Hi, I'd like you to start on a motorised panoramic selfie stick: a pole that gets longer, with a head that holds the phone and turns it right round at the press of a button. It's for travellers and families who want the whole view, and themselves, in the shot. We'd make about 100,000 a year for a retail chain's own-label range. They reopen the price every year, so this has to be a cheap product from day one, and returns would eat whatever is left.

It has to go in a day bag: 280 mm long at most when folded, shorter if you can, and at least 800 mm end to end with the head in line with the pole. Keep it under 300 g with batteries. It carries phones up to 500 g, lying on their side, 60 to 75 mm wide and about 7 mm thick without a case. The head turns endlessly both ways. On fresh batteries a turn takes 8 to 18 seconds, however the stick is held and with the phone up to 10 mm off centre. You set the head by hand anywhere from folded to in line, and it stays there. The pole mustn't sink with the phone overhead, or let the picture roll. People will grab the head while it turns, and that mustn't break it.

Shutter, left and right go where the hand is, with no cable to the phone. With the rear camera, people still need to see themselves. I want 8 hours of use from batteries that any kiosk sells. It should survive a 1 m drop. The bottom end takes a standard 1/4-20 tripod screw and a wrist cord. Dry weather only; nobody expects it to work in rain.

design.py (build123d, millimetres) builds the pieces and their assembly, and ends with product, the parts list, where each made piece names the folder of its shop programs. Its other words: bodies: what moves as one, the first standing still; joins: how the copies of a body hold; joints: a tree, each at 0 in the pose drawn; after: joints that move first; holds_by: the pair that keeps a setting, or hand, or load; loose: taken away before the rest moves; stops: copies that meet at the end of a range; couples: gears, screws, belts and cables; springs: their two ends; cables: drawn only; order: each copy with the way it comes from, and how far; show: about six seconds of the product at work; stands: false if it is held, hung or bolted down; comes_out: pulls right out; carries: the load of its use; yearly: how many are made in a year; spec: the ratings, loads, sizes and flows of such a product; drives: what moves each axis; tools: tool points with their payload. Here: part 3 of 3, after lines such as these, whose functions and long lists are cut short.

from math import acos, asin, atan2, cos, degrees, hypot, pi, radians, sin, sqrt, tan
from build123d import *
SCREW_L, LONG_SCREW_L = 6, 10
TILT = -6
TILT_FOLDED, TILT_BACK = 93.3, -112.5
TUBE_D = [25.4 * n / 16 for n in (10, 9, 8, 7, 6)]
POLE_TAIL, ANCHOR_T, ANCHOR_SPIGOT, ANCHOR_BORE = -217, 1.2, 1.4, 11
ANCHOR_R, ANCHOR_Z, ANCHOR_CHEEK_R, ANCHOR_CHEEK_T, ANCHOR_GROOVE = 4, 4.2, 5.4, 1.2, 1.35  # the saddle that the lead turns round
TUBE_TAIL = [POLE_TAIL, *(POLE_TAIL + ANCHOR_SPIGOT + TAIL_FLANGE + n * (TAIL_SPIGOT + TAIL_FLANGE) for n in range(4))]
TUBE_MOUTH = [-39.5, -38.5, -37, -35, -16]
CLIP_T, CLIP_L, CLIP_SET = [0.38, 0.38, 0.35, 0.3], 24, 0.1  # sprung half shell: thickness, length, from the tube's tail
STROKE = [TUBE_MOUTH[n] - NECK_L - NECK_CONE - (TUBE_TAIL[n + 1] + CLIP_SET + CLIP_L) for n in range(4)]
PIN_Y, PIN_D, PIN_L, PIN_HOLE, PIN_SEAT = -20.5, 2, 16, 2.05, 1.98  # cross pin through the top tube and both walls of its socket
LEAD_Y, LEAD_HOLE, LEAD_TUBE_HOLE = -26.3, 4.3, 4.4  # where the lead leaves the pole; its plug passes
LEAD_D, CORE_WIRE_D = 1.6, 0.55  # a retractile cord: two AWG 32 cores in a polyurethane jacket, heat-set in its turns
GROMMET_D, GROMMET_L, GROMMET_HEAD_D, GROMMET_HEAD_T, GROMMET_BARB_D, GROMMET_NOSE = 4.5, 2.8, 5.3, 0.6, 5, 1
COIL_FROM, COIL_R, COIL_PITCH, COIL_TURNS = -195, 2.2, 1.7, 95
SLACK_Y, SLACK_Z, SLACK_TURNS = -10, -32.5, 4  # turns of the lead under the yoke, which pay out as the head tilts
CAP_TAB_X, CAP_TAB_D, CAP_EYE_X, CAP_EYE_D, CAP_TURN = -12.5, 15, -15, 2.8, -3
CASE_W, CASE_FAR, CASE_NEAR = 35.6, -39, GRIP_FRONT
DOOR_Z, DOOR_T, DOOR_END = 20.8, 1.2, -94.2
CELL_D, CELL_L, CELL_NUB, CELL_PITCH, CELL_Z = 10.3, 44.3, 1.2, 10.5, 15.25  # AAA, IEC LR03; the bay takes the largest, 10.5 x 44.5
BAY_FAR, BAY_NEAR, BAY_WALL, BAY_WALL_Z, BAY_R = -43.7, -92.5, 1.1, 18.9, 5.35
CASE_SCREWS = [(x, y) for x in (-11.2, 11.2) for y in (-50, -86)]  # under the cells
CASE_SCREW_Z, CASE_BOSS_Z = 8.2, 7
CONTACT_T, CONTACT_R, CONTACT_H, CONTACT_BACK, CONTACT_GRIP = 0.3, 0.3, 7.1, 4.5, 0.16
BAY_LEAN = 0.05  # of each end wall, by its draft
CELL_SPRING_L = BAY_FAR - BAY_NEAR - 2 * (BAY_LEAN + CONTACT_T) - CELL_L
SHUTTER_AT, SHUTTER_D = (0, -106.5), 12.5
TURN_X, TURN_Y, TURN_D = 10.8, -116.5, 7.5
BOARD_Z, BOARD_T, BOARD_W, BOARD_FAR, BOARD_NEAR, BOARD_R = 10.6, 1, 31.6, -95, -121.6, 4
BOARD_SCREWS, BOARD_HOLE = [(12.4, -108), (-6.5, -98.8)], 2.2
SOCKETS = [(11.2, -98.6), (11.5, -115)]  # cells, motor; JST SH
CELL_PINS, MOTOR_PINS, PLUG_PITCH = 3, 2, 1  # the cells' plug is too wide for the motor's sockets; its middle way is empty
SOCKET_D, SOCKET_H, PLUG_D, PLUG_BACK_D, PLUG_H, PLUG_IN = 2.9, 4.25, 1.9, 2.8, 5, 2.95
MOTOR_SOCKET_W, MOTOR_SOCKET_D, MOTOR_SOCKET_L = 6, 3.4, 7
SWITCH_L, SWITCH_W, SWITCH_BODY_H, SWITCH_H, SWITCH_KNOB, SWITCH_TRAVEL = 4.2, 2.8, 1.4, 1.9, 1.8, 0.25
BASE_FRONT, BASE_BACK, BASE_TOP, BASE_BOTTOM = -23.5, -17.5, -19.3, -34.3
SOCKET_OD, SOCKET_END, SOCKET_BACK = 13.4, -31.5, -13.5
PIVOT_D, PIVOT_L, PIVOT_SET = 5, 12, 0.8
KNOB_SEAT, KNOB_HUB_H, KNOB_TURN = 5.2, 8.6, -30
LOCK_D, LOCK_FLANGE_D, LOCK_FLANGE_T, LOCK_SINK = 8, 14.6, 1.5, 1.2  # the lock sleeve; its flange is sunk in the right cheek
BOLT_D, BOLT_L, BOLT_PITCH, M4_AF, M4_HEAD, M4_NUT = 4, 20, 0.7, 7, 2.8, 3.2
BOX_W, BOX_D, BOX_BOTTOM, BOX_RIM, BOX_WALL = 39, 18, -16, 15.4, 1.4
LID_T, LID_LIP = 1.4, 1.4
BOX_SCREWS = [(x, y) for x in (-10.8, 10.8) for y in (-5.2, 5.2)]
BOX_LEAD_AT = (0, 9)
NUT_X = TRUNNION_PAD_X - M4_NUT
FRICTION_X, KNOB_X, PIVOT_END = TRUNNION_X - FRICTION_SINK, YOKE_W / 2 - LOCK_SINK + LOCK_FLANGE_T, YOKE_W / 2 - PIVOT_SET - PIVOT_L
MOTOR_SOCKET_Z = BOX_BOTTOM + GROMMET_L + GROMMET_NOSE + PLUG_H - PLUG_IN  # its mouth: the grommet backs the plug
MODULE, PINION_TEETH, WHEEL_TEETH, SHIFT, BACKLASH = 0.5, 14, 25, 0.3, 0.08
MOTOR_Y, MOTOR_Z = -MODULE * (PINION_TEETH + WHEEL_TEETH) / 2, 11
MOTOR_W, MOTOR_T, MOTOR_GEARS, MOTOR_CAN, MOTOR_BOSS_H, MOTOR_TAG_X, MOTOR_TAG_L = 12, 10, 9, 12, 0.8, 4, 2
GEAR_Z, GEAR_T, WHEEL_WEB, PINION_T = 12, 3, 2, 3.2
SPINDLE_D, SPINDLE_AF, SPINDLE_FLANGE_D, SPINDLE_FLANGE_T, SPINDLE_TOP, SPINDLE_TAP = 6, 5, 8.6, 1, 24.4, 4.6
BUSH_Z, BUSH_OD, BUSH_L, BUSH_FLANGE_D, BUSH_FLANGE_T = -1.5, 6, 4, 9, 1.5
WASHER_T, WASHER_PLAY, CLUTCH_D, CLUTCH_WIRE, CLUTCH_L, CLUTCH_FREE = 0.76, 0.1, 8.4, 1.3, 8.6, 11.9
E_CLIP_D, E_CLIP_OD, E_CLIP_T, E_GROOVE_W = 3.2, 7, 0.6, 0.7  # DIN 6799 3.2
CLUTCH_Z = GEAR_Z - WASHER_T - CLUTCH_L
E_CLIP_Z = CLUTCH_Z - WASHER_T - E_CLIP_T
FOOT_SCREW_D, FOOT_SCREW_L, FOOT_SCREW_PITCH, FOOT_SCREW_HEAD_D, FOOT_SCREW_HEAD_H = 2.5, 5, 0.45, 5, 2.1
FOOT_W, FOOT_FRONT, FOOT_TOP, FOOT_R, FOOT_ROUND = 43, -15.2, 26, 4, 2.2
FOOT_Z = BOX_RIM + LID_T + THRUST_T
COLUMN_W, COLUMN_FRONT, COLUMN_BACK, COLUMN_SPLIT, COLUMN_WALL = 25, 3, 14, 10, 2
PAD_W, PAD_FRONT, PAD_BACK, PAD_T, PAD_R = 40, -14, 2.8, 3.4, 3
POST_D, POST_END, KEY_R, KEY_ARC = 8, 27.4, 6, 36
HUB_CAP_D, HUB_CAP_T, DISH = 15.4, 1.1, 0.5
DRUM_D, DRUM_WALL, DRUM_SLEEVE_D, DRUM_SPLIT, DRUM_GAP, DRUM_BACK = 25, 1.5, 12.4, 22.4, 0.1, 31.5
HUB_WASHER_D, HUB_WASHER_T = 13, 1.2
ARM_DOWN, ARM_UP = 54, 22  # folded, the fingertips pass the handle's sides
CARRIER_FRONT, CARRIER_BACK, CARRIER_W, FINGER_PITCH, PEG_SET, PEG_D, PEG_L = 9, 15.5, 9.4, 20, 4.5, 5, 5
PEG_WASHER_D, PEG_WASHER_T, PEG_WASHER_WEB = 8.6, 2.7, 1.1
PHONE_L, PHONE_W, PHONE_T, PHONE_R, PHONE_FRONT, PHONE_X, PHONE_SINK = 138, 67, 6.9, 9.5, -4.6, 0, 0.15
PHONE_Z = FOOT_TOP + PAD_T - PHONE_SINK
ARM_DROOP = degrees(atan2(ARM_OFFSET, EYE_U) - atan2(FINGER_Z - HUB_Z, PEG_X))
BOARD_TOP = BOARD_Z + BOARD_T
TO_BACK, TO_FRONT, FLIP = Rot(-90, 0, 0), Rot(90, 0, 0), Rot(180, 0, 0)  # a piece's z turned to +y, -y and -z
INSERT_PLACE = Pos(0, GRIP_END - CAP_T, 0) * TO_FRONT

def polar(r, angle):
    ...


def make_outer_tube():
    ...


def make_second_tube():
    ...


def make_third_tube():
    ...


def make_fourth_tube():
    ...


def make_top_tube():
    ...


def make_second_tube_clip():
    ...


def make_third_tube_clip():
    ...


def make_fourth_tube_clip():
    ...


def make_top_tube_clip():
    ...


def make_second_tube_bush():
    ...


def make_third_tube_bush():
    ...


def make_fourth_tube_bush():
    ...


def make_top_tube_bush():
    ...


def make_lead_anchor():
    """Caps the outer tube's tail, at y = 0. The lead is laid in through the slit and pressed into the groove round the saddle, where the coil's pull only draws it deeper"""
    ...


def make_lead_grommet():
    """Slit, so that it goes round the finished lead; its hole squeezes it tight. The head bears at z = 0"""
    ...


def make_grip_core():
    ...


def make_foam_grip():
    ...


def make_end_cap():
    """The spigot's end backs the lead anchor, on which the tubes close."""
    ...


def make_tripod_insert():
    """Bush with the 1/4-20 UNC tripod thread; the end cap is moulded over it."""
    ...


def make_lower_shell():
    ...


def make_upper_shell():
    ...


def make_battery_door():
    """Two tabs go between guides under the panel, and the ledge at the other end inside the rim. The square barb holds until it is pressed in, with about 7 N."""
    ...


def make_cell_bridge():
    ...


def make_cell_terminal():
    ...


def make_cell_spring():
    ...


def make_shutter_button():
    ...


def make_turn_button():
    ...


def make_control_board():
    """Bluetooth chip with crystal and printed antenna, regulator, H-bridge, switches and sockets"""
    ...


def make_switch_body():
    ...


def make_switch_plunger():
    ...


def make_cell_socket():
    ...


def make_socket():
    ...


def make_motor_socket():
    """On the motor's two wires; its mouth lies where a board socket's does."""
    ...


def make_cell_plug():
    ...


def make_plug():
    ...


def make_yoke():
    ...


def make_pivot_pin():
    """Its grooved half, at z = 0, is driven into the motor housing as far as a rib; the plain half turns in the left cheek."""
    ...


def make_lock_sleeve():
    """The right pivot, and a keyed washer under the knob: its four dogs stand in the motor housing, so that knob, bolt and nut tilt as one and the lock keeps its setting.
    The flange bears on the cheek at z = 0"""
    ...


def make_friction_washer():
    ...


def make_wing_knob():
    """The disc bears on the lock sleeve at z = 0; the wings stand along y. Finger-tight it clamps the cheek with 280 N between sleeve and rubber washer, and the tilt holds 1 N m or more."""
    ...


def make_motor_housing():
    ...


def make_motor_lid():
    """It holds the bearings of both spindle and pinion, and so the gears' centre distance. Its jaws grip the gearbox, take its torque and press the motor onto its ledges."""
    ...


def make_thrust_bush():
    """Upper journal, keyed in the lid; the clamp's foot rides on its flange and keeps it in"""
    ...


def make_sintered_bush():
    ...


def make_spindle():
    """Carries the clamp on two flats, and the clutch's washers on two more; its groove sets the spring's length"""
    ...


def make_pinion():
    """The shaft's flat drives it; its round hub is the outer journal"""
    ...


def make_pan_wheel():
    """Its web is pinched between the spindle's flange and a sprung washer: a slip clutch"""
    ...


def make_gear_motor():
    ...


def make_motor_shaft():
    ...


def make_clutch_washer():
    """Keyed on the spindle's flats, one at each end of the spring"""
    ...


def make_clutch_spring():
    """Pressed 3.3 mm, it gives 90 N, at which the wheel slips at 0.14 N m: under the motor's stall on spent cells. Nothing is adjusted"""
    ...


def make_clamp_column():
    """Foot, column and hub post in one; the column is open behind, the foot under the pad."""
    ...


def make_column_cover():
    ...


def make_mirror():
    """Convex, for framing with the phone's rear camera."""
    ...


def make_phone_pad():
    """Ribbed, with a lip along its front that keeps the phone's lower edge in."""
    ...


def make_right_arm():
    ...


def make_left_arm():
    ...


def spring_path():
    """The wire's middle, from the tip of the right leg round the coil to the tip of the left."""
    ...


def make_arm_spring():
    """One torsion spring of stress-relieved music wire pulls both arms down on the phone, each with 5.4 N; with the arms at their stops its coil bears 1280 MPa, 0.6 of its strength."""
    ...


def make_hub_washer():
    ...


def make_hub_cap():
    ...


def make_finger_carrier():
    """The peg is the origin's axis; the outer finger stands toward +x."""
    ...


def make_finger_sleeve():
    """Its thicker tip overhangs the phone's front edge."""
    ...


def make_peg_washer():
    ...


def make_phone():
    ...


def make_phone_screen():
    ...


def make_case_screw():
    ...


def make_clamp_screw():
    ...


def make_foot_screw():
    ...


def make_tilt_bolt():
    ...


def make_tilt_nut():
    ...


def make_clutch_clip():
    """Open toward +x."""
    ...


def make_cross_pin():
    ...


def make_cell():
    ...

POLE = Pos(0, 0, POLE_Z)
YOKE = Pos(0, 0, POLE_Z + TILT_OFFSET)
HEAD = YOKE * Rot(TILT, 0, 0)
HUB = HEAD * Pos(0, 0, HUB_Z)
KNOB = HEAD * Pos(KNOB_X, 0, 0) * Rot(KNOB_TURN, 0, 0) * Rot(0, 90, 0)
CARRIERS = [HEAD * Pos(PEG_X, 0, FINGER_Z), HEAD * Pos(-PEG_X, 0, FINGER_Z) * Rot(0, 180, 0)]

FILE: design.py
PHONE = HEAD * Pos(PHONE_X, PHONE_FRONT, PHONE_Z + PHONE_W / 2)
GROMMETS = [POLE * Pos(0, LEAD_Y, -SOCKET_OD / 2), HEAD * Pos(*BOX_LEAD_AT, BOX_BOTTOM)]
PLUGS = [*(POLE * Pos(x, y, BOARD_Z) * FLIP for x, y in SOCKETS), HEAD * Pos(*BOX_LEAD_AT, MOTOR_SOCKET_Z + SOCKET_H) * FLIP]
BUTTONS = [SHUTTER_AT, (-TURN_X, TURN_Y), (TURN_X, TURN_Y)]
FAR_WALL, NEAR_WALL = POLE * Pos(0, BAY_FAR - BAY_LEAN, BAY_WALL_Z), POLE * Pos(0, BAY_NEAR + BAY_LEAN, BAY_WALL_Z) * Rot(0, 0, 180)
# each cell from its spring: the outer two have their minus toward the yoke
CELLS = [POLE * Pos(-CELL_PITCH, BAY_FAR - BAY_LEAN - CONTACT_T, CELL_Z) * TO_FRONT, POLE * Pos(0, BAY_NEAR + BAY_LEAN + CONTACT_T, CELL_Z) * TO_BACK, POLE * Pos(CELL_PITCH, BAY_FAR - BAY_LEAN - CONTACT_T, CELL_Z) * TO_FRONT]


def clip_places(n):
    return [POLE * Pos(0, TUBE_TAIL[n] + CLIP_SET, 0) * Rot(0, turn, 0) for turn in (0, 180)]


if __name__ == "__main__":
    clips = [make_second_tube_clip(), make_third_tube_clip(), make_fourth_tube_clip(), make_top_tube_clip()]
    case_screw, clamp_screw, cell, cell_spring = make_case_screw(), make_clamp_screw(), make_cell(), make_cell_spring()
    bridge, terminal, turn_button, grommet = make_cell_bridge(), make_cell_terminal(), make_turn_button(), make_lead_grommet()
    switch_body, switch_plunger, plug = make_switch_body(), make_switch_plunger(), make_plug()
    clutch_washer, hub_cap, carrier, sleeve, peg_washer = make_clutch_washer(), make_hub_cap(), make_finger_carrier(), make_finger_sleeve(), make_peg_washer()
    assembly = Compound(children=[
        POLE * make_outer_tube(),  # Outer tube-1
        POLE * make_second_tube(),  # Second tube-1
        POLE * make_third_tube(),  # Third tube-1
        POLE * make_fourth_tube(),  # Fourth tube-1
        POLE * make_top_tube(),  # Top tube-1
        *[place * clips[0] for place in clip_places(1)],  # Second tube clip
        *[place * clips[1] for place in clip_places(2)],  # Third tube clip
        *[place * clips[2] for place in clip_places(3)],  # Fourth tube clip
        *[place * clips[3] for place in clip_places(4)],  # Top tube clip
        POLE * Pos(0, TUBE_TAIL[1], 0) * make_second_tube_bush(),  # Second tube bush-1
        POLE * Pos(0, TUBE_TAIL[2], 0) * make_third_tube_bush(),  # Third tube bush-1
        POLE * Pos(0, TUBE_TAIL[3], 0) * make_fourth_tube_bush(),  # Fourth tube bush-1
        POLE * Pos(0, TUBE_TAIL[4], 0) * make_top_tube_bush(),  # Top tube bush-1
        POLE * Pos(0, POLE_TAIL, 0) * make_lead_anchor(),  # Lead anchor-1
        POLE * make_grip_core(),  # Grip core-1
        POLE * make_foam_grip(),  # Foam grip-1
        POLE * Rot(0, CAP_TURN, 0) * make_end_cap(),  # End cap-1
        POLE * INSERT_PLACE * make_tripod_insert(),  # Tripod insert-1
        POLE * make_lower_shell(),  # Lower shell-1
        POLE * make_upper_shell(),  # Upper shell-1
        POLE * make_battery_door(),  # Battery door-1
        *[POLE * Pos(x, y, CASE_SCREW_Z) * case_screw for x, y in CASE_SCREWS],  # Shell screw
        *[wall * Pos(-CELL_PITCH / 2, 0, 0) * bridge for wall in (FAR_WALL, NEAR_WALL)],  # Cell bridge
        *[wall * Pos(CELL_PITCH, 0, 0) * terminal for wall in (FAR_WALL, NEAR_WALL)],  # Cell terminal
        *[place * cell_spring for place in CELLS],  # Cell spring
        *[place * Pos(0, 0, CELL_SPRING_L) * cell for place in CELLS],  # Cell
        POLE * Pos(0, 0, BOARD_Z) * make_control_board(),  # Control board-1
        *[POLE * Pos(x, y, BOARD_Z) * FLIP * case_screw for x, y in BOARD_SCREWS],  # Board screw
        *[POLE * Pos(x, y, BOARD_TOP) * switch_body for x, y in BUTTONS],  # Switch body
        *[POLE * Pos(x, y, BOARD_TOP) * switch_plunger for x, y in BUTTONS],  # Switch plunger
        PLUGS[0] * make_cell_socket(),  # Cell socket-1
        PLUGS[1] * make_socket(),  # Socket-1
        PLUGS[2] * make_motor_socket(),  # Motor socket-1
        PLUGS[0] * make_cell_plug(),  # Cell plug-1
        *[place * plug for place in PLUGS[1:]],  # Plug
        POLE * Pos(*SHUTTER_AT, BOARD_TOP + SWITCH_H) * make_shutter_button(),  # Shutter button-1
        *[POLE * Pos(x, y, BOARD_TOP + SWITCH_H) * turn_button for x, y in BUTTONS[1:]],  # Turn button
        YOKE * make_yoke(),  # Yoke-1
        YOKE * Pos(0, PIN_Y, BASE_BOTTOM) * make_cross_pin(),  # Cross pin-1
        *[place * grommet for place in GROMMETS],  # Lead grommet
        HEAD * Pos(-PIVOT_END, 0, 0) * Rot(0, -90, 0) * make_pivot_pin(),  # Pivot pin-1

        HEAD * Pos(FRICTION_X, 0, 0) * Rot(0, 90, 0) * make_friction_washer(),  # Friction washer-1
        HEAD * Pos(KNOB_X - LOCK_FLANGE_T, 0, 0) * Rot(0, 90, 0) * make_lock_sleeve(),  # Lock sleeve-1
        KNOB * make_wing_knob(),  # Wing knob-1
        KNOB * Pos(0, 0, KNOB_SEAT) * make_tilt_bolt(),  # Tilt bolt-1
        HEAD * Pos(NUT_X, 0, 0) * Rot(0, 90, 0) * make_tilt_nut(),  # Tilt nut-1
        HEAD * make_motor_housing(),  # Motor housing-1
        HEAD * make_motor_lid(),  # Motor lid-1
        *[HEAD * Pos(x, y, -BOX_WALL) * FLIP * case_screw for x, y in BOX_SCREWS],  # Lid screw
        HEAD * Pos(0, MOTOR_Y, MOTOR_Z) * make_gear_motor(),  # Gear motor-1
        HEAD * Pos(0, MOTOR_Y, MOTOR_Z) * make_motor_shaft(),  # Motor shaft-1
        HEAD * Pos(0, MOTOR_Y, GEAR_Z - 0.1) * make_pinion(),  # Pinion-1
        HEAD * Pos(0, 0, BUSH_Z) * make_sintered_bush(),  # Sintered bush-1
        HEAD * Pos(0, 0, BOX_RIM + LID_T) * make_thrust_bush(),  # Thrust bush-1
        HEAD * make_spindle(),  # Spindle-1
        HEAD * Pos(0, 0, GEAR_Z) * make_pan_wheel(),  # Pan wheel-1
        *[HEAD * Pos(0, 0, z - WASHER_T) * clutch_washer for z in (GEAR_Z, CLUTCH_Z)],  # Clutch washer
        HEAD * Pos(0, 0, CLUTCH_Z) * make_clutch_spring(),  # Clutch spring-1
        HEAD * Pos(0, 0, E_CLIP_Z) * make_clutch_clip(),  # Clutch clip-1
        HEAD * make_clamp_column(),  # Clamp column-1
        HEAD * Pos(0, 0, FOOT_TOP) * make_foot_screw(),  # Foot screw-1
        HEAD * make_phone_pad(),  # Phone pad-1
        HEAD * make_column_cover(),  # Column cover-1
        HEAD * make_mirror(),  # Mirror-1
        HUB * Rot(0, ARM_DROOP, 0) * make_right_arm(),  # Right arm-1
        HUB * Rot(0, -ARM_DROOP, 0) * make_left_arm(),  # Left arm-1
        HUB * make_arm_spring(),  # Arm spring-1
        HUB * Pos(0, POST_END, 0) * TO_BACK * make_hub_washer(),  # Hub washer-1
        HUB * Pos(0, POST_END + HUB_WASHER_T, 0) * TO_BACK * clamp_screw,  # Hub screw-1
        HUB * Pos(0, COLUMN_FRONT + DISH + HUB_CAP_T, 0) * TO_FRONT * hub_cap,  # Hub cap-1
        HUB * Pos(0, DRUM_BACK - HUB_CAP_T, 0) * TO_BACK * hub_cap,  # Hub cap-2
        *[place * carrier for place in CARRIERS],  # Finger carrier
        *[place * Pos(x, 0, 0) * sleeve for place in CARRIERS for x in (-PEG_SET, FINGER_PITCH - PEG_SET)],  # Finger sleeve
        *[place * Pos(0, CARRIER_BACK + PEG_L, 0) * TO_BACK * peg_washer for place in CARRIERS],  # Peg washer
        *[place * Pos(0, CARRIER_BACK + PEG_L + PEG_WASHER_WEB, 0) * TO_BACK * clamp_screw for place in CARRIERS],  # Peg screw
        PHONE * make_phone(),  # Phone-1
        PHONE * make_phone_screen(),  # Phone screen-1
    ])

PINK, GREY, RED = "#f4a6d0 plastic", "#a9adb0 plastic", "#ee2222 rubber"


def made(name, material, finish, **more):
    return {name: {"folder": name.lower().replace(" ", "_"), "material": material, "finish": finish, **more}}


def copies(name, count):
    return [f"{name}-{k + 1}" for k in range(count)]


def on(place, x, y, z):
    return list((place * Pos(x, y, z)).position)


def way(place, x, y, z):
    return list((place * Pos(x, y, z)).position - place.position)


TUBES = ["Outer tube", "Second tube", "Third tube", "Fourth tube", "Top tube"]
STAGES = ["handle", "second tube", "third tube", "fourth tube", "yoke"]
SWITCHES = ["shutter", "turn left", "turn right"]
BUTTON_CAPS = ["Shutter button-1", "Turn button-1", "Turn button-2"]
HANDS = (("right", 1), ("left", -1))
MOTOR = "micro metal gear motor N10, 6 V, 15 rpm, 0.08 N m, stall 0.16 N m, 12 x 10 x 9 gearbox, 3 x 5.5 D shaft, with suppression varistor"
SWITCH = "tactile switch 4.2 x 2.8 x 1.9, surface mount, 3 N"
UPWARD, DOWNWARD, BACKWARD, FORWARD = (way(HEAD, *v) for v in ((0, 0, 1), (0, 0, -1), (0, 1, 0), (0, -1, 0)))  # of the head
PAN_RATIO = WHEEL_TEETH / PINION_TEETH
FOLDED = {"right arm": -ARM_DOWN, "left arm": -ARM_DOWN, "right carrier": ARM_DOWN - 90, "left carrier": ARM_DOWN - 90}

pieces = {}
for name in TUBES:
    pieces |= made(name, "stainless steel 304", "polished stainless steel", **({"set": True} if name != "Top tube" else {}))
for name in TUBES[1:]:
    pieces |= made(name + " clip", "phosphor bronze", "phosphor bronze", flexible=True) | made(name + " bush", "acetal (POM)", "white plastic")
for name in ("Grip core", "End cap", "Lower shell", "Upper shell", "Battery door", "Wing knob", "Motor housing", "Motor lid", "Column cover", "Hub cap"):
    pieces |= made(name, "ABS", PINK)
for name in ("Yoke", "Clamp column", "Finger carrier"):
    pieces |= made(name, "PC-ABS", PINK)
for name in ("Right arm", "Left arm"):
    pieces |= made(name, "PC", PINK)
for name in ("Cell bridge", "Cell terminal"):
    pieces |= made(name, "brass C260", "nickel", flexible=True)
for name in ("Shutter button", "Turn button"):
    pieces |= made(name, "ABS", GREY)
for name in ("Phone pad", "Finger sleeve"):
    pieces |= made(name, "silicone", RED)
pieces |= made("Foam grip", "foam", "#85887a foam") | made("Tripod insert", "brass C360", "brass") | made("Cell spring", "spring steel", "nickel")
pieces |= made("Control board", "FR4", "green") | made("Friction washer", "rubber NBR", "black rubber") | made("Lead grommet", "TPE", "#f4a6d0 rubber")
pieces |= made("Pinion", "zinc", "zinc") | made("Pan wheel", "PA6-GF30", "white plastic") | made("Thrust bush", "acetal (POM)", "white plastic")
pieces |= made("Hub washer", "steel C45", "zinc steel") | made("Clutch washer", "stainless steel 304", "stainless steel") | made("Clutch spring", "spring steel", "blackened steel")
pieces |= made("Peg washer", "acetal (POM)", PINK) | made("Lead anchor", "ABS", PINK) | made("Lock sleeve", "PA6-GF30", "white plastic")
pieces |= made("Spindle", "free-cutting steel 11SMnPb30", "steel") | made("Mirror", "ABS", "chrome") | made("Arm spring", "spring steel", "blackened steel")
pieces |= {name: {"bought": f"TAPPING 2x{SCREW_L}"} for name in ("Shell screw", "Board screw", "Lid screw")}
pieces |= {name: {"bought": f"TAPPING 2x{LONG_SCREW_L}"} for name in ("Hub screw", "Peg screw")}
pieces |= {
    "Foot screw": {"bought": f"ISO7045 M{FOOT_SCREW_D}x{FOOT_SCREW_L}"},  # with a polyamide locking patch, DIN 267-28
    "Tilt bolt": {"bought": f"ISO4017 M4x{BOLT_L}"},
    "Tilt nut": {"bought": "ISO4032 M4"},
    "Clutch clip": {"bought": f"DIN6799 {E_CLIP_D}"},
    "Pivot pin": {"bought": f"grooved pin ISO 8741 {PIVOT_D} x {PIVOT_L}", "material": "steel", "finish": "zinc steel", "grams": 1.8},
    "Cross pin": {"bought": f"grooved pin ISO 8740 {PIN_D} x {PIN_L}", "material": "steel", "finish": "zinc steel", "grams": 0.39},
    "Cell": {"bought": "CELL AAA"},
    "Sintered bush": {"bought": "flanged sintered bush 3 x 6 x 4, flange 9 x 1.5", "material": "sintered bronze SINT-A50, oil-soaked", "finish": "bronze, brass-coloured", "grams": 0.91},
    "Gear motor": {"bought": MOTOR, "material": "steel", "finish": "zinc steel", "grams": 7.5},
    "Motor shaft": {"bought": MOTOR, "material": "steel", "finish": "steel", "grams": 1},
    "Switch body": {"bought": SWITCH, "material": "pa6", "finish": "black plastic", "grams": 0.05},
    "Switch plunger": {"bought": SWITCH, "material": "pom", "finish": "grey plastic", "grams": 0.005},
    "Cell socket": {"bought": "JST SH socket BM03B-SRSS-TB, 3 pins, 1 A", "material": "pa6", "finish": "white plastic", "grams": 0.07},
    "Cell plug": {"bought": "JST SH plug SHR-03V-S, 3 pins, 1 A, keyed", "material": "pa6", "finish": "white plastic", "grams": 0.04},
    "Socket": {"bought": "JST SH socket BM02B-SRSS-TB, 2 pins, 1 A", "material": "pa6", "finish": "white plastic", "grams": 0.06},
    "Motor socket": {"bought": "inline socket for JST SH plugs, 2 pins, 1 A, keyed", "material": "pa6", "finish": "white plastic", "grams": 0.12},
    "Plug": {"bought": "JST SH plug SHR-02V-S, 2 pins, 1 A, keyed", "material": "pa6", "finish": "white plastic", "grams": 0.03},
    "Phone": {"bought": "smartphone 138 x 67 x 7", "material": "aluminium", "finish": "#ece8df plastic", "grams": 121, "prop": True},
    "Phone screen": {"bought": "smartphone 138 x 67 x 7", "material": "glass", "finish": "#5b5868 plastic", "grams": 8, "prop": True},
}
pieces["Spindle"]["threads"] = [{"male": False, "d": FOOT_SCREW_D, "pitch": FOOT_SCREW_PITCH, "from": [0, 0, SPINDLE_TOP], "to": [0, 0, SPINDLE_TOP - SPINDLE_TAP]}]


def carrier_copies(k):
    return [f"Finger carrier-{k}", f"Finger sleeve-{2 * k - 1}", f"Finger sleeve-{2 * k}", f"Peg washer-{k}", f"Peg screw-{k}"]


def stage_copies(n):
    return [f"{TUBES[n]}-1", f"{TUBES[n]} bush-1", *copies(f"{TUBES[n]} clip", 2)]


def put(names, side=None, travel=20, **more):
    """A step of assembly; side is where the pieces come from."""
    return {"put": [names] if isinstance(names, str) else names, **({"from": side, "travel": travel} if side else {}), **more}


def run(body, place, *points):
    """Points of a cable, each (x, y, z) with its heading."""
    return [[body, on(place, *at), way(place, *heading)] for at, heading in points]


def coiled_lead():
    """The lead's coil in the bore of the top tube; each tube that is drawn out stretches a share of it"""
    points = []
    for k in range(4 * COIL_TURNS + 1):
        x, z = polar(COIL_R, 90 + 90 * k)
        points += run(STAGES[min(4, 5 * k // (4 * COIL_TURNS))], POLE, ((x, COIL_FROM + k * COIL_PITCH / 4, z), (-z, COIL_PITCH / (2 * pi), x)))
    return points


def slack_turns():
    """The lead's turns under the yoke, from the lowest point of the first."""
    points = []
    for k in range(4 * SLACK_TURNS + 1):
        y, z = polar(COIL_R, 90 * k - 90)
        points += run("yoke", YOKE, ((-k * COIL_PITCH / 4, SLACK_Y + y, SLACK_Z + z), (-COIL_PITCH / (2 * pi), -z, y)))
    return points


def cables():
    plug_z, (cells_x, cells_y), (motor_x, motor_y) = BOARD_Z - SOCKET_H + PLUG_IN - PLUG_H, *SOCKETS
    over_tube, tag_z, tag_y = TUBE_D[0] / 2 + 1.05, MOTOR_Z - MOTOR_GEARS - MOTOR_CAN - MOTOR_TAG_L / 2, MOTOR_Y + 1.2
    inlet, terminal_z = BOX_BOTTOM + GROMMET_L + GROMMET_NOSE, BAY_WALL_Z - CONTACT_BACK
    jacket_end, saddle_y, saddle_r = (0, -120.6, over_tube), POLE_TAIL - ANCHOR_T / 2, ANCHOR_R + LEAD_D / 2
    lead = [
        *run("handle", POLE, (jacket_end, (0, -1, 0)), ((0, -170, over_tube), (0, -1, 0)), ((0, saddle_y, ANCHOR_Z + saddle_r), (0, -1, 0)), ((0, saddle_y - saddle_r, ANCHOR_Z), (0, 0, -1)),
             ((0, saddle_y, ANCHOR_Z - saddle_r), (0, 1, 0)), ((0, COIL_FROM - 8, 0), (0, 1, 0))),
        *coiled_lead(),
        *run("yoke", POLE, ((0, LEAD_Y - 3 * LEAD_D, COIL_R), (0, 1, 0)), ((0, LEAD_Y, COIL_R - 3 * LEAD_D), (0, 0, -1))),
        *run("yoke", YOKE, ((0, LEAD_Y, BASE_BOTTOM + 1.8), (0, 0, -1)), ((0, BASE_FRONT + 2, BASE_BOTTOM - 3), (0, 1, 0))),
        *slack_turns(),
        *run("yoke", YOKE, ((-5, 1, -28), (0.3, 1, 1))),
        *run("head", HEAD, ((*BOX_LEAD_AT, BOX_BOTTOM - 1), (0, 0, 1)), ((*BOX_LEAD_AT, inlet), (0, 0, 1))),
    ]
    # The jacket ends inside the control housing; only the two cores make the turn to plug 1
    cores = [run("handle", POLE, ((motor_x + s * 0.5, motor_y, plug_z), (0, 0, -1)), ((9.7 + s * 0.3, motor_y - 0.8 + s * 0.3, 2.6), (-1, -0.3, 0)), ((7.6, -116.6 + s * 0.3, 5), (-0.6, -0.1, 1)),
                 ((3, -117.4 + s * 0.3, 8.3), (-1, -0.3, 0.4)), (jacket_end, (0, -1, 0))) for s in (1, -1)]
    socket_top = MOTOR_SOCKET_Z + MOTOR_SOCKET_L
    motor = [run("head", HEAD, ((s * 0.5, BOX_LEAD_AT[1] - 0.6, socket_top), (0, 0, 1)), ((s * 3.2, 7, socket_top + 2.6), (s, -0.6, 0)), ((s * 5.8, 4.6, socket_top - 1), (0, -0.3, -1)), ((s * 5.8, 0, tag_z), (0, -1, 0)),
                 ((s * MOTOR_TAG_X, -4.2, tag_z), (0, -1, 0)), ((s * MOTOR_TAG_X, tag_y, tag_z), (0, -1, 0))) for s in (1, -1)]
    minus = run("handle", POLE, ((CELL_PITCH, BAY_FAR + BAY_WALL + 0.6, terminal_z), (0, 0, -1)), ((13.4, BAY_FAR - 1, 9), (0.3, -1, -0.2)), ((15, -50, 9.3), (0, -1, 0)), ((15, -86, 9.3), (0, -1, 0)),
                ((12.2, -95, 3.6), (-0.2, -1, -0.5)), ((cells_x + PLUG_PITCH, cells_y, plug_z), (0, 0, 1)))
    plus = run("handle", POLE, ((-CELL_PITCH, BAY_NEAR - BAY_WALL - 0.6, terminal_z), (0, 0, -1)), ((-6, -94.3, 9), (1, 0, 0)), ((3, -94.3, 9), (1, 0, -0.2)), ((9.4, -96, 3.4), (0.4, -0.6, -0.5)),
               ((cells_x - PLUG_PITCH, cells_y, plug_z), (0, 0, 1)))
    wires = zip((*cores, *motor, plus, minus), ("red plastic", "black plastic") * 3)
    return [{"d": LEAD_D, "finish": PINK, "through": lead}, *[{"d": CORE_WIRE_D, "finish": finish, "through": path} for path, finish in wires]]


ABOVE, BELOW, YOKE_END, GRIP_SIDE = [0, 0, 1], [0, 0, -1], [0, 1, 0], [0, -1, 0]
# The lead is a finished harness. Before its grommet goes in, a draw wire pulls plug 2 up the top tube and out through the side hole; plug 1 hangs from the tail while the other pieces go over it.
pole_steps = [put("Top tube-1"), put("Yoke-1", YOKE_END), put("Cross pin-1", BELOW), put("Lead grommet-1", BELOW)]
for n in (4, 3, 2, 1):
    pole_steps += [put(f"{TUBES[n]} bush-1", GRIP_SIDE), put(f"{TUBES[n]} clip-1", ABOVE), put(f"{TUBES[n]} clip-2", BELOW), put(f"{TUBES[n - 1]}-1", GRIP_SIDE, TUBE_MOUTH[n - 1] - TUBE_TAIL[n] + 3)]

order = [
    *pole_steps,
    put("Lower shell-1", GRIP_SIDE, CASE_FAR - POLE_TAIL + 2),
    put("Lead anchor-1", GRIP_SIDE),
    {"group": "motor", "steps": [put(["Gear motor-1", "Motor shaft-1"]), put("Pinion-1", UPWARD)]},
    {"group": "spindle", "steps": [put("Spindle-1"), *[put(name, DOWNWARD, 25) for name in ("Pan wheel-1", "Clutch washer-1", "Clutch spring-1", "Clutch washer-2")], put("Clutch clip-1", [-1, 0, 0], 10)]},
    {"group": "lid", "steps": [put("Motor lid-1"), put("Thrust bush-1", UPWARD)]},
    {"group": "drive", "steps": [put("Motor housing-1"), put(["Sintered bush-1", "Tilt nut-1"], UPWARD, 30), put("@motor", UPWARD, 40), put("Motor socket-1", UPWARD, 30), put("@spindle", UPWARD, 30), put("@lid", UPWARD, 30),
                                 put(copies("Lid screw", 4), DOWNWARD, 25), put("Friction washer-1", [1, 0, 0])]},
    put("@drive", path=[[-0.25, 0, 0], [45 * v for v in UPWARD]]),  # down along the left cheek, then over to the right
    put("Pivot pin-1", [-1, 0, 0]),
    put("Lock sleeve-1", [1, 0, 0]),
    {"group": "knob", "steps": [put("Wing knob-1"), put("Tilt bolt-1", [1, 0, 0], 30)]},
    put("@knob", [1, 0, 0], 25),
    put("Plug-2", DOWNWARD),
    put("Lead grommet-2", DOWNWARD),
    *[{"group": f"{hand} carrier", "steps": [put(f"Finger carrier-{k}"), put(carrier_copies(k)[1:3], FORWARD, 25)]} for k, hand in ((1, "right"), (2, "left"))],
    {"group": "clamp", "steps": [put("Clamp column-1"), *[put(f"{name}-1", BACKWARD, 25) for name in ("Column cover", "Mirror", "Right arm", "Arm spring", "Left arm", "Hub washer", "Hub screw")],
                                 put("Hub cap-2", BACKWARD), put("Hub cap-1", FORWARD), put("@right carrier", FORWARD), put("@left carrier", FORWARD),
                                 put(copies("Peg washer", 2), BACKWARD), put(copies("Peg screw", 2), BACKWARD)]},
    put("@clamp", UPWARD),
    put("Foot screw-1", UPWARD),
    put("Phone pad-1", UPWARD),
    {"group": "board", "steps": [put("Control board-1"), *[put([f"Switch body-{k}", f"Switch plunger-{k}"], ABOVE) for k in (1, 2, 3)], put(["Cell socket-1", "Socket-1"], BELOW)]},
    {"group": "contacts", "steps": [put([*copies("Cell bridge", 2), *copies("Cell terminal", 2)]), put(["Cell spring-1", "Cell spring-3"], GRIP_SIDE), put("Cell spring-2", YOKE_END)]},
    {"group": "controls", "steps": [put("Upper shell-1"), put("@contacts", ABOVE), put(BUTTON_CAPS, BELOW), put("@board", BELOW), put(copies("Board screw", 2), BELOW), put(["Cell plug-1", "Plug-1"], BELOW)]},
    put("@controls", ABOVE, 30),
    put(copies("Shell screw", 4), ABOVE, 25),
    {"group": "grip", "steps": [put("Grip core-1"), put("Foam grip-1", GRIP_SIDE, 120)]},
    put("@grip", GRIP_SIDE, 110),
    {"group": "end cap", "steps": [put("Tripod insert-1"), put("End cap-1", YOKE_END)]},
    put("@end cap", GRIP_SIDE),
    *[put(name, ABOVE) for name in copies("Cell", 3)],
    put("Battery door-1", [0, 1, 0.5], 15, turn={"at": on(POLE, 0, DOOR_END, DOOR_Z), "axis": [1, 0, 0], "angle": 12}),
    put(["Phone-1", "Phone screen-1"], [1, 0, 0], PHONE_L),
]

spring_tips = sorted((spring_path() @ end for end in (0, 1)), key=lambda tip: -tip.X)

product = {
    "name": "Motorised panoramic selfie stick",
    "yearly": 100000,
    "pieces": pieces,
    "bodies": {
        "handle": ["Outer tube-1"],
        **{STAGES[n]: stage_copies(n) for n in (1, 2, 3)},
        "yoke": [*stage_copies(4), "Yoke-1", "Cross pin-1", "Lead grommet-1"],
        "head": ["Motor housing-1", "Motor lid-1", *copies("Lid screw", 4), "Gear motor-1", "Sintered bush-1", "Thrust bush-1", "Tilt nut-1", "Lead grommet-2", "Motor socket-1", "Plug-2",
                 "Friction washer-1", "Lock sleeve-1", "Pivot pin-1"],
        "knob": ["Wing knob-1", "Tilt bolt-1"],
        "rotor": ["Motor shaft-1", "Pinion-1"],
        # The wheel turns with the spindle until its clutch slips
        "clamp": ["Clamp column-1", "Spindle-1", "Pan wheel-1", *copies("Clutch washer", 2), "Clutch spring-1", "Clutch clip-1", "Foot screw-1", "Phone pad-1", "Column cover-1", "Mirror-1",
                  "Hub washer-1", "Hub screw-1", "Hub cap-1", "Arm spring-1"],
        "right arm": ["Right arm-1"],
        "left arm": ["Left arm-1", "Hub cap-2"],
        "right carrier": carrier_copies(1),
        "left carrier": carrier_copies(2),
        "phone": ["Phone-1", "Phone screen-1"],
        **{name: [cap, f"Switch plunger-{k + 1}"] for k, (name, cap) in enumerate(zip(SWITCHES, BUTTON_CAPS))},
    },
    "joins": [
        ["Lower shell-1", "Outer tube-1", "glue"],
        ["Grip core-1", "Outer tube-1", "glue"],
        ["Foam grip-1", "Grip core-1", "press"],  # stretched over it
        ["End cap-1", "Grip core-1", "glue"],
        ["End cap-1", "Tripod insert-1", "overmould"],
        ["Battery door-1", "Upper shell-1", "snap"],
        *[[name, "Upper shell-1", "clamp"] for name in (*copies("Cell bridge", 2), *copies("Cell terminal", 2))],
        *[[f"Cell spring-{k + 1}", name, "solder"] for k, name in enumerate(("Cell bridge-1", "Cell bridge-2", "Cell terminal-1"))],
        *[[name, "Control board-1", "solder"] for name in (*copies("Switch body", 3), "Cell socket-1", "Socket-1")],
        *[[plug, socket, "press"] for plug, socket in (("Cell plug-1", "Cell socket-1"), ("Plug-1", "Socket-1"), ("Plug-2", "Motor socket-1"))],  # a friction latch that pulls apart by hand
        *[[f"{name} bush-1", f"{name}-1", "press"] for name in TUBES[1:]],  # the press only places it: its flange and the clips' four tabs hold it both ways
        ["Lead anchor-1", "Outer tube-1", "press"],
        ["Top tube-1", "Yoke-1", "press"],
        ["Cross pin-1", "Yoke-1", "press"],
        ["Lead grommet-1", "Yoke-1", "snap"],
        ["Lead grommet-2", "Motor housing-1", "snap"],
        ["Pivot pin-1", "Motor housing-1", "press"],
        ["Friction washer-1", "Motor housing-1", "glue"],  # cyanoacrylate over its whole face, in its recess: the bond carries the lock's torque
        ["Tilt bolt-1", "Wing knob-1", "press"],
        ["Sintered bush-1", "Motor housing-1", "press"],
        ["Thrust bush-1", "Motor lid-1", "press"],
        ["Pinion-1", "Motor shaft-1", "glue"],  # retaining compound; the gearbox bears no pressing
        ["Phone pad-1", "Clamp column-1", "snap"],
        ["Column cover-1", "Clamp column-1", "glue"],
        ["Mirror-1", "Column cover-1", "glue"],
        ["Hub cap-1", "Clamp column-1", "glue"],
        ["Hub cap-2", "Left arm-1", "glue"],  # on adhesive tape: a blade lifts it off the hub screw
        *[[name, f"Finger carrier-{k}", "press"] for k in (1, 2) for name in carrier_copies(k)[1:3]],  # stretched over the fingers
    ],
    "joints": [
        *[{"name": f"extend {n + 1}", "type": "slide", "on": STAGES[n], "moves": STAGES[n + 1], "at": on(POLE, 0, TUBE_MOUTH[n], 0), "axis": [0, 1, 0], "range": [0, STROKE[n]],
           "holds_by": [f"{TUBES[n + 1]} clip-1", f"{TUBES[n]}-1"]} for n in range(4)],
        {"name": "tilt", "type": "hinge", "on": "yoke", "moves": "head", "at": on(YOKE, 0, 0, 0), "axis": [1, 0, 0], "range": [TILT_BACK - TILT, TILT_FOLDED - TILT], "after": FOLDED,
         "holds_by": ["Friction washer-1", "Yoke-1"]},
        {"name": "tilt lock", "type": "screw", "on": "head", "moves": "knob", "at": on(YOKE, KNOB_X, 0, 0), "axis": [1, 0, 0], "pitch": BOLT_PITCH, "range": [0, 7 * 360], "comes_out": True},
        {"name": "pan", "type": "hinge", "on": "head", "moves": "clamp", "at": on(HEAD, 0, 0, FOOT_Z), "axis": UPWARD},
        {"name": "pan rotor", "type": "hinge", "on": "head", "moves": "rotor", "at": on(HEAD, 0, MOTOR_Y, MOTOR_Z), "axis": UPWARD},
        *[{"name": f"{hand} arm", "type": "hinge", "on": "clamp", "moves": f"{hand} arm", "at": on(HUB, 0, DRUM_SPLIT, 0), "axis": way(HEAD, 0, -s, 0), "range": [-ARM_DOWN, ARM_UP]} for hand, s in HANDS],
        *[{"name": f"{hand} carrier", "type": "hinge", "on": f"{hand} arm", "moves": f"{hand} carrier", "at": on(place, 0, CARRIER_BACK, 0), "axis": way(HEAD, 0, -s, 0), "holds_by": "load"}
          for (hand, s), place in zip(HANDS, CARRIERS)],
        # The phone goes in and out with the arms lifted
        {"name": "phone", "type": "slide", "on": "clamp", "moves": "phone", "at": on(PHONE, 0, 0, 0), "axis": [1, 0, 0], "range": [0, PHONE_L], "loose": True},
        # Each switch's own dome pushes its button back
        *[{"name": name, "type": "slide", "on": "handle", "moves": name, "at": on(POLE, x, y, BOARD_TOP + SWITCH_H), "axis": [0, 0, -1], "range": [0, SWITCH_TRAVEL], "holds_by": "hand"}
          for name, (x, y) in zip(SWITCHES, BUTTONS)],
    ],
    "stops": [
        *[{"joint": f"extend {n + 1}", "at": STROKE[n], "between": [f"{TUBES[n + 1]} clip-1", f"{TUBES[n]}-1"]} for n in range(4)],
        *[{"joint": f"extend {n + 1}", "at": 0, "between": [f"{TUBES[n + 1]} bush-1", f"{TUBES[n]} bush-1" if n else "Lead anchor-1"]} for n in range(4)],
        {"joint": "tilt", "at": TILT_FOLDED - TILT, "between": ["Clamp column-1", "Upper shell-1"]},
        {"joint": "tilt", "at": TILT_BACK - TILT, "between": ["Clamp column-1", "Yoke-1"]},
        *[{"joint": f"{hand} arm", "at": end, "between": [f"{hand.title()} arm-1", "Clamp column-1"]} for hand, _ in HANDS for end in (-ARM_DOWN, ARM_UP)],
    ],
    "couples": [{"follows": "pan rotor", "drive": "pan", "ratio": -PAN_RATIO, "between": ["Pinion-1", "Pan wheel-1"]}],
    "springs": [{"copy": "Arm spring-1", "from": ["right arm", on(HUB, *spring_tips[0])], "to": ["left arm", on(HUB, *spring_tips[1])]},
                {"copy": "Clutch spring-1", "from": ["clamp", on(HEAD, 0, 0, CLUTCH_Z)], "to": ["clamp", on(HEAD, 0, 0, CLUTCH_Z + CLUTCH_L)]}],
    # On 4.5 V the head runs free at 6.3 rpm, and at 4.3 with the payload 10 mm off a level axis (0.065 N m). The peak is where the clutch slips.
    "drives": [{"joint": "pan", "by": ["Gear motor-1", "Motor shaft-1"], "rated": 0.1, "peak": 0.14, "speed": 26}],
    "tools": [{"on": "Phone pad-1", "at": on(HEAD, 0, PHONE_FRONT + PHONE_T / 2, FOOT_TOP + PAD_T), "payload_kg": 0.5}],
    # 4.5 V rail: three AAA cells in series, 1.2 Ah, 0.1 A at most; two wires from the terminals to the outer ways of the three-way cell plug, then a 0.35 A resettable fuse and a reverse-polarity FET.
    # 3 V rail: regulator on the board, 15 mA, for the Bluetooth chip, which reads the three switches and lights the LED.
    # Pan motor: H-bridge on the 4.5 V rail, rated 1 A; plug 1, the two-core coiled lead through the pole, plug 2 and the motor's socket. It runs only while a turn button is held, for a minute at most.
    # The shutter button is the on/off switch: held for three seconds it wakes the chip or puts it to sleep, as ten idle minutes do. Asleep, the bridge is off and the turn buttons do nothing.
    "cables": cables(),
    "order": order,
    "show": [
        {"move": {f"extend {n + 1}": STROKE[n] for n in range(4)}, "seconds": 1.2},
        {"move": {"tilt": -50, "turn right": SWITCH_TRAVEL}, "seconds": 0.7},
        {"move": {"pan": 360}, "seconds": 2.6, "steady": True},
        {"move": {"turn right": 0, "shutter": SWITCH_TRAVEL}, "seconds": 0.2},
        {"move": {"shutter": 0, "tilt": 0, **{f"extend {n + 1}": 0 for n in range(4)}}, "seconds": 1.2},
        {"move": {"right arm": 18, "left arm": 18, "right carrier": -18, "left carrier": -18}, "seconds": 0.6},
    ],
    "stands": False,
    "carries": [{"on": ["Phone pad-1"], "newtons": 5}],
    "spec": {"grams": 290, "use": "held", "drop_mm": 1000, "volts": 4.5, "watts": 0.4, "run_hours": 8, "mates": [["Tripod insert-1", "1/4-20"]]},
}
